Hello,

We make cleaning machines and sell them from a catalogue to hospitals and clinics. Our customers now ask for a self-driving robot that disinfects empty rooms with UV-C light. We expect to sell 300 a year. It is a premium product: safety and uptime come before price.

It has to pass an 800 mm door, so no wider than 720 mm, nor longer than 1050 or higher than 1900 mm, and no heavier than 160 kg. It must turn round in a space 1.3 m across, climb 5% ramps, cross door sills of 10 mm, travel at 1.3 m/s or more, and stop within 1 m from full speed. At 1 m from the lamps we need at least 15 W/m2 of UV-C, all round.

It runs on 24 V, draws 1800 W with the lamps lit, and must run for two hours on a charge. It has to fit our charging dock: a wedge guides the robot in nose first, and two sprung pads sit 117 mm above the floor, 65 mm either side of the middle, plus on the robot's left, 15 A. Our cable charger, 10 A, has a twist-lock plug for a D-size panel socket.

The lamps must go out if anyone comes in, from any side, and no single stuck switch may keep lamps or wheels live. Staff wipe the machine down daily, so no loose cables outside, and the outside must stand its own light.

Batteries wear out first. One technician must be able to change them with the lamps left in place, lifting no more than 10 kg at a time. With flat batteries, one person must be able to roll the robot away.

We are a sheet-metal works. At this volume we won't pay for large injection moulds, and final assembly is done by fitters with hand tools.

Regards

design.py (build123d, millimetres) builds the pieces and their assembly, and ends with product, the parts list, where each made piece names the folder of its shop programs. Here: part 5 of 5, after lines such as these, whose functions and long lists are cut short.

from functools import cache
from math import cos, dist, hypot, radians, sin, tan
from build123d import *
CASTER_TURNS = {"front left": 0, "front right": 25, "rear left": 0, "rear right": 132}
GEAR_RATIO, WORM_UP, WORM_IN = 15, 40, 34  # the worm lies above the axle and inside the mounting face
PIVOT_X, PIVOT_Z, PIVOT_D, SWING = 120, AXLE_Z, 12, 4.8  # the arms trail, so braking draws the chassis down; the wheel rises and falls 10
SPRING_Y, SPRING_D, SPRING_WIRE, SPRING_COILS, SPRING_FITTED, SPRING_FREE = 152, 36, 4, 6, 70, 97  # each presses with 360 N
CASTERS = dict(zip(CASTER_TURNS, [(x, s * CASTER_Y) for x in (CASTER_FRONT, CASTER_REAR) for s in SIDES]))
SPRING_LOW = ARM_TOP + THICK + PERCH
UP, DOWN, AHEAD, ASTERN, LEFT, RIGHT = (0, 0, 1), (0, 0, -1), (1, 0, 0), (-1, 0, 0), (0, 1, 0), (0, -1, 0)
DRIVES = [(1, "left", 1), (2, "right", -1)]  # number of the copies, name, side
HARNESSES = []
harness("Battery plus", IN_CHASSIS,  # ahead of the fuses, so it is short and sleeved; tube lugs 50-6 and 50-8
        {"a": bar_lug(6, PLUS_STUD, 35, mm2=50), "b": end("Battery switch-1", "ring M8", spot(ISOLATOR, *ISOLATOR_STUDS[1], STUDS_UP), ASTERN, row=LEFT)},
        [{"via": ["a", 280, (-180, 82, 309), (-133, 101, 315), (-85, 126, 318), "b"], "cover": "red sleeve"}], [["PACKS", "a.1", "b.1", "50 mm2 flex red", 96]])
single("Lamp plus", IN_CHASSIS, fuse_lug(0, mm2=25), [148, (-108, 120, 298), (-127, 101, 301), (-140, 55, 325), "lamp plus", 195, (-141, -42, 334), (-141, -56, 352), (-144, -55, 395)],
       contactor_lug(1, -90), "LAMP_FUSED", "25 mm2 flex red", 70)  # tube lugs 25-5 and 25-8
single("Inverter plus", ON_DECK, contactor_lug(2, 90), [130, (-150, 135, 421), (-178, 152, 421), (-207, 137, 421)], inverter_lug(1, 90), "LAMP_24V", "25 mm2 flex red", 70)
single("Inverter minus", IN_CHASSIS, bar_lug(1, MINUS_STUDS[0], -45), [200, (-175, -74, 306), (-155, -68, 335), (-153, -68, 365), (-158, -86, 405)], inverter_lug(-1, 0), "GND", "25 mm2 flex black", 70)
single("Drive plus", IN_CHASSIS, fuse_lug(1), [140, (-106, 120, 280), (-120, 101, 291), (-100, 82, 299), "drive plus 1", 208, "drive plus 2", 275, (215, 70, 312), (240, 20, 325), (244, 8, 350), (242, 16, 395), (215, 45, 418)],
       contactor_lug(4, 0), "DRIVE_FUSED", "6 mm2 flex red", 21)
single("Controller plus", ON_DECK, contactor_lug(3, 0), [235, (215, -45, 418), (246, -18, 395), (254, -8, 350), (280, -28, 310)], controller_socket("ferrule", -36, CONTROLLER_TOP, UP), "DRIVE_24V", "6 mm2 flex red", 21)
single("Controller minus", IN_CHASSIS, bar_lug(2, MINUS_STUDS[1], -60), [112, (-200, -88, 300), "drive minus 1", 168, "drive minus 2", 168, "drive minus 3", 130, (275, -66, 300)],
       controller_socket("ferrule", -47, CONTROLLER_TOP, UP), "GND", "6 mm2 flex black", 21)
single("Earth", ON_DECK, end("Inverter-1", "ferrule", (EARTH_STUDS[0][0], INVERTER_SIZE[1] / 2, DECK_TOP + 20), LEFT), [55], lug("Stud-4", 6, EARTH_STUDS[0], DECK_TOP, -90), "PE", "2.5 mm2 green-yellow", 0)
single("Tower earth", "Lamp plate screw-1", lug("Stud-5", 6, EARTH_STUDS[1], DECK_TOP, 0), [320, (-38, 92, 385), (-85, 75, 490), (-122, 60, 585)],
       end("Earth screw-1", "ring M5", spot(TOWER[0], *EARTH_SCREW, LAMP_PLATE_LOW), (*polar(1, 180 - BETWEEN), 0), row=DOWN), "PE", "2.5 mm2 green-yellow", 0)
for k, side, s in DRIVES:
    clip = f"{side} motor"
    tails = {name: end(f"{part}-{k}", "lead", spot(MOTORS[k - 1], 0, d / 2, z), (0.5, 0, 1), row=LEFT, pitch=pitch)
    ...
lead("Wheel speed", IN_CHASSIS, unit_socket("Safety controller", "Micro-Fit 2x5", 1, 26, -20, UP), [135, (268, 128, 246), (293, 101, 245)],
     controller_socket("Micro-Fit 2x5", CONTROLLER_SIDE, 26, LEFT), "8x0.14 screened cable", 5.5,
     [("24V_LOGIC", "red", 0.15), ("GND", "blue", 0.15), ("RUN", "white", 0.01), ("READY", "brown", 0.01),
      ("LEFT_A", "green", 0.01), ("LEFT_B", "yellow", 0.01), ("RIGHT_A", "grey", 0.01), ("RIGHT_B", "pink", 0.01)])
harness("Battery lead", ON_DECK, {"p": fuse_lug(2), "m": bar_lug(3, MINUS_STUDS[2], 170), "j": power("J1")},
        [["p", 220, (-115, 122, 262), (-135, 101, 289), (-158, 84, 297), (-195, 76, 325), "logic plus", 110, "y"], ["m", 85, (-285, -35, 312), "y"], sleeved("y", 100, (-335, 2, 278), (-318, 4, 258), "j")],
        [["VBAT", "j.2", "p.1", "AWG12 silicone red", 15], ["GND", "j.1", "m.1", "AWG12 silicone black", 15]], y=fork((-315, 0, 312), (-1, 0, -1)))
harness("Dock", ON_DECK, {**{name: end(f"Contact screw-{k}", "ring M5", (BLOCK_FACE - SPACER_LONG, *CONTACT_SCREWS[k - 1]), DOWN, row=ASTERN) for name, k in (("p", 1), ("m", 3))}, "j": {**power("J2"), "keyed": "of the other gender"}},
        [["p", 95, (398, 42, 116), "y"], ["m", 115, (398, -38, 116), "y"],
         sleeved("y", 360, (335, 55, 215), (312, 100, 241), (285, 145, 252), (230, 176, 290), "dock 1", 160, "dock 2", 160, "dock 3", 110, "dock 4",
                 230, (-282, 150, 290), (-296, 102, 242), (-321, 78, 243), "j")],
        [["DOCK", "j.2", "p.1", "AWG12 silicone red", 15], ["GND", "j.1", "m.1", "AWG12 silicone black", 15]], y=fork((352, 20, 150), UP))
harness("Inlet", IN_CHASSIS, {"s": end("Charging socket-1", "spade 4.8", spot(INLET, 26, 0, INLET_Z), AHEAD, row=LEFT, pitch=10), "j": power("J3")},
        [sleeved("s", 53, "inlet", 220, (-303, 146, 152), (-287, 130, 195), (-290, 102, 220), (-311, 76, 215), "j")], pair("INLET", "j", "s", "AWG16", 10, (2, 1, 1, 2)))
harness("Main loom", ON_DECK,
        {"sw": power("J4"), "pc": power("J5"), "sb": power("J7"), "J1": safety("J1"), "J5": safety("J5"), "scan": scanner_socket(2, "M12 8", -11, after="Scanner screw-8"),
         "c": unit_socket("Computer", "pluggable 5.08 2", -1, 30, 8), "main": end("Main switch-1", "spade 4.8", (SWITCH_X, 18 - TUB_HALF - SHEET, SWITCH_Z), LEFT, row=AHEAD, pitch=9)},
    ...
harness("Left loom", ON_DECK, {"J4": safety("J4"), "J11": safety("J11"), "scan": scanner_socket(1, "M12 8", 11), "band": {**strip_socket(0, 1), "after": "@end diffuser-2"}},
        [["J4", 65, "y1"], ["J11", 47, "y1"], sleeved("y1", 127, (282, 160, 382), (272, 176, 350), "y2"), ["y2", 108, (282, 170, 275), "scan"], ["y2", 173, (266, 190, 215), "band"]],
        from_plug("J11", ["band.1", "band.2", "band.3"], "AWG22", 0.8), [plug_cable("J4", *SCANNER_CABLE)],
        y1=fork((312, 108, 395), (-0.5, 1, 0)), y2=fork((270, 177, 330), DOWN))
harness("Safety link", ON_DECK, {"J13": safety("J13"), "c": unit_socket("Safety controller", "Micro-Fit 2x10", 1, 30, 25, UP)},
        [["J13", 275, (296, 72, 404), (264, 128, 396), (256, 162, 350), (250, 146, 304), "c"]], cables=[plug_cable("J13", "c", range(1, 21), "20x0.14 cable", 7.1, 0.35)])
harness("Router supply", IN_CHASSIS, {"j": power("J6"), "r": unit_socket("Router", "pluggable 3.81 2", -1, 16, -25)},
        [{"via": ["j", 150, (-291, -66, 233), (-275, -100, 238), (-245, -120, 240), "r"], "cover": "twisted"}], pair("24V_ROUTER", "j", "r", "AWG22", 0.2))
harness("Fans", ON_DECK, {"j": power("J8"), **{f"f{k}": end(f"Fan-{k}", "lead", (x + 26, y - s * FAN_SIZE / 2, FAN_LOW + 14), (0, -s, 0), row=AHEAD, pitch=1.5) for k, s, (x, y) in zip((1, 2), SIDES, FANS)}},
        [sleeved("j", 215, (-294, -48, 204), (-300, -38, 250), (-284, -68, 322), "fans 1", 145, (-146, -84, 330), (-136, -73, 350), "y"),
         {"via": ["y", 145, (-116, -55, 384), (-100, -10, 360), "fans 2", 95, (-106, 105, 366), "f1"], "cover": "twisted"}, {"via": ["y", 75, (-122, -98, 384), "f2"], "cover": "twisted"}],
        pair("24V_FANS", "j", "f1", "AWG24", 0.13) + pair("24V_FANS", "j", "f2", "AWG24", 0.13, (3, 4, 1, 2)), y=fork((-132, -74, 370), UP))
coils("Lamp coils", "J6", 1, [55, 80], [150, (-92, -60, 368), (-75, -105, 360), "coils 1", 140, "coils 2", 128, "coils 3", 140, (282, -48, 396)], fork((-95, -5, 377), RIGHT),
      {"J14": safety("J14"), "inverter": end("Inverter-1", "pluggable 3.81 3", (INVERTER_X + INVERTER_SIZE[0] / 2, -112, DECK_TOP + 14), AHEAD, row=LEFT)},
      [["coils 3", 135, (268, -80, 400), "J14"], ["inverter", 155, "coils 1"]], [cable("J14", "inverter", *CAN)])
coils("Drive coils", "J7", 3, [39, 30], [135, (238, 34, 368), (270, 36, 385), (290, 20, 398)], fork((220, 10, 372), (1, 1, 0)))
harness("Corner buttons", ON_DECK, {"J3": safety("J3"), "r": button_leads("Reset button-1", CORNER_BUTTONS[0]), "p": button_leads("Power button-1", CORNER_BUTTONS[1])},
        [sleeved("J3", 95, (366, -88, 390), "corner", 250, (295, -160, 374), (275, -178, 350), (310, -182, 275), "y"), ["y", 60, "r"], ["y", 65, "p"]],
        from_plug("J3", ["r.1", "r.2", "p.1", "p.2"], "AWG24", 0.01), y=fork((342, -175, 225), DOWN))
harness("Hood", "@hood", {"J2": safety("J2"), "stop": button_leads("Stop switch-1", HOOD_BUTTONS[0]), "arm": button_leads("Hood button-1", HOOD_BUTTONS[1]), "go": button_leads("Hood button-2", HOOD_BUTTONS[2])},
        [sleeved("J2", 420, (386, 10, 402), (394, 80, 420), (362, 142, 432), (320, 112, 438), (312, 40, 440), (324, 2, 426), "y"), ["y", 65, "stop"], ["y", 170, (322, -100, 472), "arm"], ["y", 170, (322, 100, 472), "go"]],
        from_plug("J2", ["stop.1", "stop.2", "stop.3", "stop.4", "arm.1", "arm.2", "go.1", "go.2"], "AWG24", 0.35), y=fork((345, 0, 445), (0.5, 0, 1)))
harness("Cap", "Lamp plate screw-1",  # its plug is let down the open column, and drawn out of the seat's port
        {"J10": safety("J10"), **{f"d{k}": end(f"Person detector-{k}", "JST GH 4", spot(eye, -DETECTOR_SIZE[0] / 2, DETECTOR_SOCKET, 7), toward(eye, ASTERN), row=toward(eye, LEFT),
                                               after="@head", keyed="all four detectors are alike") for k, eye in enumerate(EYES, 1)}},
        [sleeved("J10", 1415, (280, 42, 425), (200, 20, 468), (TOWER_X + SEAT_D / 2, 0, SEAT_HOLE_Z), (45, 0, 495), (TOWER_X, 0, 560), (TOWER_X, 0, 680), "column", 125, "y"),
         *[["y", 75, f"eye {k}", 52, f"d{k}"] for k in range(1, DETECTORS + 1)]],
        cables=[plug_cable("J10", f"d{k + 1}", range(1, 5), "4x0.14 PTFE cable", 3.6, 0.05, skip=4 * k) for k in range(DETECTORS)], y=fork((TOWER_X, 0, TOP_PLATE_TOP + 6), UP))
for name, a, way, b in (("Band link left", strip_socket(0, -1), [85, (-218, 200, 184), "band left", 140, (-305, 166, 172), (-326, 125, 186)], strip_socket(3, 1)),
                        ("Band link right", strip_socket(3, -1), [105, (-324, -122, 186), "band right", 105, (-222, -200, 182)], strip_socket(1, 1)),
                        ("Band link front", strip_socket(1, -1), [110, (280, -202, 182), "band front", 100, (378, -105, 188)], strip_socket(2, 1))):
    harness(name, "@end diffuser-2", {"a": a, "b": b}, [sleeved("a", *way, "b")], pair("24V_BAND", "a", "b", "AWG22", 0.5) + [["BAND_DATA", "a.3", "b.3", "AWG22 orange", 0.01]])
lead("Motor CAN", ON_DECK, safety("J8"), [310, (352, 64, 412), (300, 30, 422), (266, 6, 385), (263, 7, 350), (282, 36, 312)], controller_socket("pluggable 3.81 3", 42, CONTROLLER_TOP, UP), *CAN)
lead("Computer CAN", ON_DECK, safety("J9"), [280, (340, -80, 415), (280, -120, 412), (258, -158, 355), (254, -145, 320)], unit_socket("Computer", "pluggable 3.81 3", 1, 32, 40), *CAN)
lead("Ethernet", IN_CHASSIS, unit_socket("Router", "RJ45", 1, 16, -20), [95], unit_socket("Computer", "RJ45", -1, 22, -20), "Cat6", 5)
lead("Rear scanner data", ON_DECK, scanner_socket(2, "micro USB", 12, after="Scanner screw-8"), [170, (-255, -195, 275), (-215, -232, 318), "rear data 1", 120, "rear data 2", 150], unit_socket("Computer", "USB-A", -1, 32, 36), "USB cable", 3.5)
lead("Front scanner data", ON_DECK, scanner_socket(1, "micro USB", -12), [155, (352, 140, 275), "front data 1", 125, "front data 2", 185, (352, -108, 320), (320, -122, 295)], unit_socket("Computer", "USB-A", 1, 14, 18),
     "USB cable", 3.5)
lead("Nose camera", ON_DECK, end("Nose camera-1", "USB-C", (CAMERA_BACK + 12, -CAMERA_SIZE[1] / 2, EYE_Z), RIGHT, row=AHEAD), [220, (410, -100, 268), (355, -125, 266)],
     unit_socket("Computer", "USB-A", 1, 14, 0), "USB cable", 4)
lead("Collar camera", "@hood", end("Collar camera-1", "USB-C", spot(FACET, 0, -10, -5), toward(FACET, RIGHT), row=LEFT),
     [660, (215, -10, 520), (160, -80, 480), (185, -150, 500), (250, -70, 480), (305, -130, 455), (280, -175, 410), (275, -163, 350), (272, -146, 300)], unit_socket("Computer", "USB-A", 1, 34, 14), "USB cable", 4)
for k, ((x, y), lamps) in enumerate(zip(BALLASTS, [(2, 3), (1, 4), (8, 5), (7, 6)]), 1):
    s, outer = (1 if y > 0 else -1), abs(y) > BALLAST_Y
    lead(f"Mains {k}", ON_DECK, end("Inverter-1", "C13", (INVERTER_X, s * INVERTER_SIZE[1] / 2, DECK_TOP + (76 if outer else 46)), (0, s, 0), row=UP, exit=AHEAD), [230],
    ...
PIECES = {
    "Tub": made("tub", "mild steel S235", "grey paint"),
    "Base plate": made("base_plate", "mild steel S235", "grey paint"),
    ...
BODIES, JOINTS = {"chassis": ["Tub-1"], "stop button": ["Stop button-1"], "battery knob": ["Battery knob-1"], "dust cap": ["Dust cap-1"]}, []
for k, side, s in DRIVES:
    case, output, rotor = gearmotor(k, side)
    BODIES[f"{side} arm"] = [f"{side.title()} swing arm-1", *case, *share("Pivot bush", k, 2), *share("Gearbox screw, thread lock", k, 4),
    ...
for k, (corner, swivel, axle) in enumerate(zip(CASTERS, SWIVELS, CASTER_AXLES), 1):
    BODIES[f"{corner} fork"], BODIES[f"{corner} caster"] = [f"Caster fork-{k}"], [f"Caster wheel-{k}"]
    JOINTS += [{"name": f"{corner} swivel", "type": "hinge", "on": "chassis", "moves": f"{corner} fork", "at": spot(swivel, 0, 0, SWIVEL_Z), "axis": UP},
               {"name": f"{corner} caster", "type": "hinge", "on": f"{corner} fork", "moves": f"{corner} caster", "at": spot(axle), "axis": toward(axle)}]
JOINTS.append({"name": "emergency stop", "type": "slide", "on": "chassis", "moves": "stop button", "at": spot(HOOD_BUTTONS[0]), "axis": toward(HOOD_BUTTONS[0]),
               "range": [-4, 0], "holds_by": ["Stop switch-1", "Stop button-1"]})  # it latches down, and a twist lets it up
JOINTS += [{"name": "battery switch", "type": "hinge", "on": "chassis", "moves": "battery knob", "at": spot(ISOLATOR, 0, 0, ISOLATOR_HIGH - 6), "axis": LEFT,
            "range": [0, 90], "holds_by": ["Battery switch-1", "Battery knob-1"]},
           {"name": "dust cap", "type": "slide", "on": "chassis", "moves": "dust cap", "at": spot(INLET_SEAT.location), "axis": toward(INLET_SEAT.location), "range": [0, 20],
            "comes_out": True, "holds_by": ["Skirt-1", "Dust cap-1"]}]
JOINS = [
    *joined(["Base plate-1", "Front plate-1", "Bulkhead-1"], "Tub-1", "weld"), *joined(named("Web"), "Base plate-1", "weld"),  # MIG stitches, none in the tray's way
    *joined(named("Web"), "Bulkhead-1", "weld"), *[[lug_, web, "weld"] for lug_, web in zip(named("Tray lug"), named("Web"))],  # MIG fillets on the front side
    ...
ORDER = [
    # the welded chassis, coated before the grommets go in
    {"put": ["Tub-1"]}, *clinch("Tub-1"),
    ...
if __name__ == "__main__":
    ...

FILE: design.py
    product = {
        "name": "Self-driving UV-C disinfection mobile robot",
        "yearly": 300,
        "pieces": PIECES, "bodies": BODIES, "joins": JOINS, "joints": JOINTS, "order": ORDER, "harnesses": HARNESSES,
        "stops": [{"joint": f"{side} suspension", "at": limit, "between": [f"Swing stop screw, thread lock-{k}", f"Clevis-{k}"]} for k, side, _ in DRIVES for limit in (-SWING, SWING)],
        "couples": [{"follows": f"{side} rotor", "drive": f"{side} wheel", "ratio": GEAR_RATIO, "between": [f"Worm-{k}", f"Output shaft-{k}"], "unit": True} for k, side, _ in DRIVES],
        # 200 W at 3500 rpm is 0.55 N m; through 15:1 at 85% that is 7 N m at 230 rpm, or 1.5 m/s; the peak takes 22.5 A; the motor controller holds it to 1.3 m/s
        "drives": [{"joint": f"{side} wheel", "by": [f"Motor stator-{k}", f"Motor rotor-{k}"], "rated": 7, "peak": 15, "speed": 1192, "brake": True} for k, side, _ in DRIVES],
        "springs": [{"copy": f"Wheel spring-{k}", "from": [f"{side} arm", [0, s * SPRING_Y, SPRING_LOW]], "to": ["chassis", [0, s * SPRING_Y, SPRING_LOW + SPRING_FITTED]]} for k, side, s in DRIVES],
        # it steers, and turns on the spot, by the difference of the two wheels' speeds
        "rolls": {"along": AHEAD, "wheels": [[f"{side} wheel", f"Tyre-{k}"] for k, side, _ in DRIVES] + [[f"{corner} caster", f"Caster wheel-{k}"] for k, corner in enumerate(CASTERS, 1)]},
        "show": [{"move": {"roll": 150, **{f"{corner} swivel": -turn for corner, turn in CASTER_TURNS.items()}}, "seconds": 1}, {"move": {"roll": 700}, "seconds": 1.5},
                 {"light": True, "seconds": 1.5}, {"move": {"roll": 1300}, "light": True, "seconds": 2}, {"move": {"emergency stop": -4}, "light": False, "seconds": 0.5}],
        "spec": {"size": [930, 660, 1710], "grams": 148000, "volts": 24, "watts": 1800, "run_hours": 2},
    }
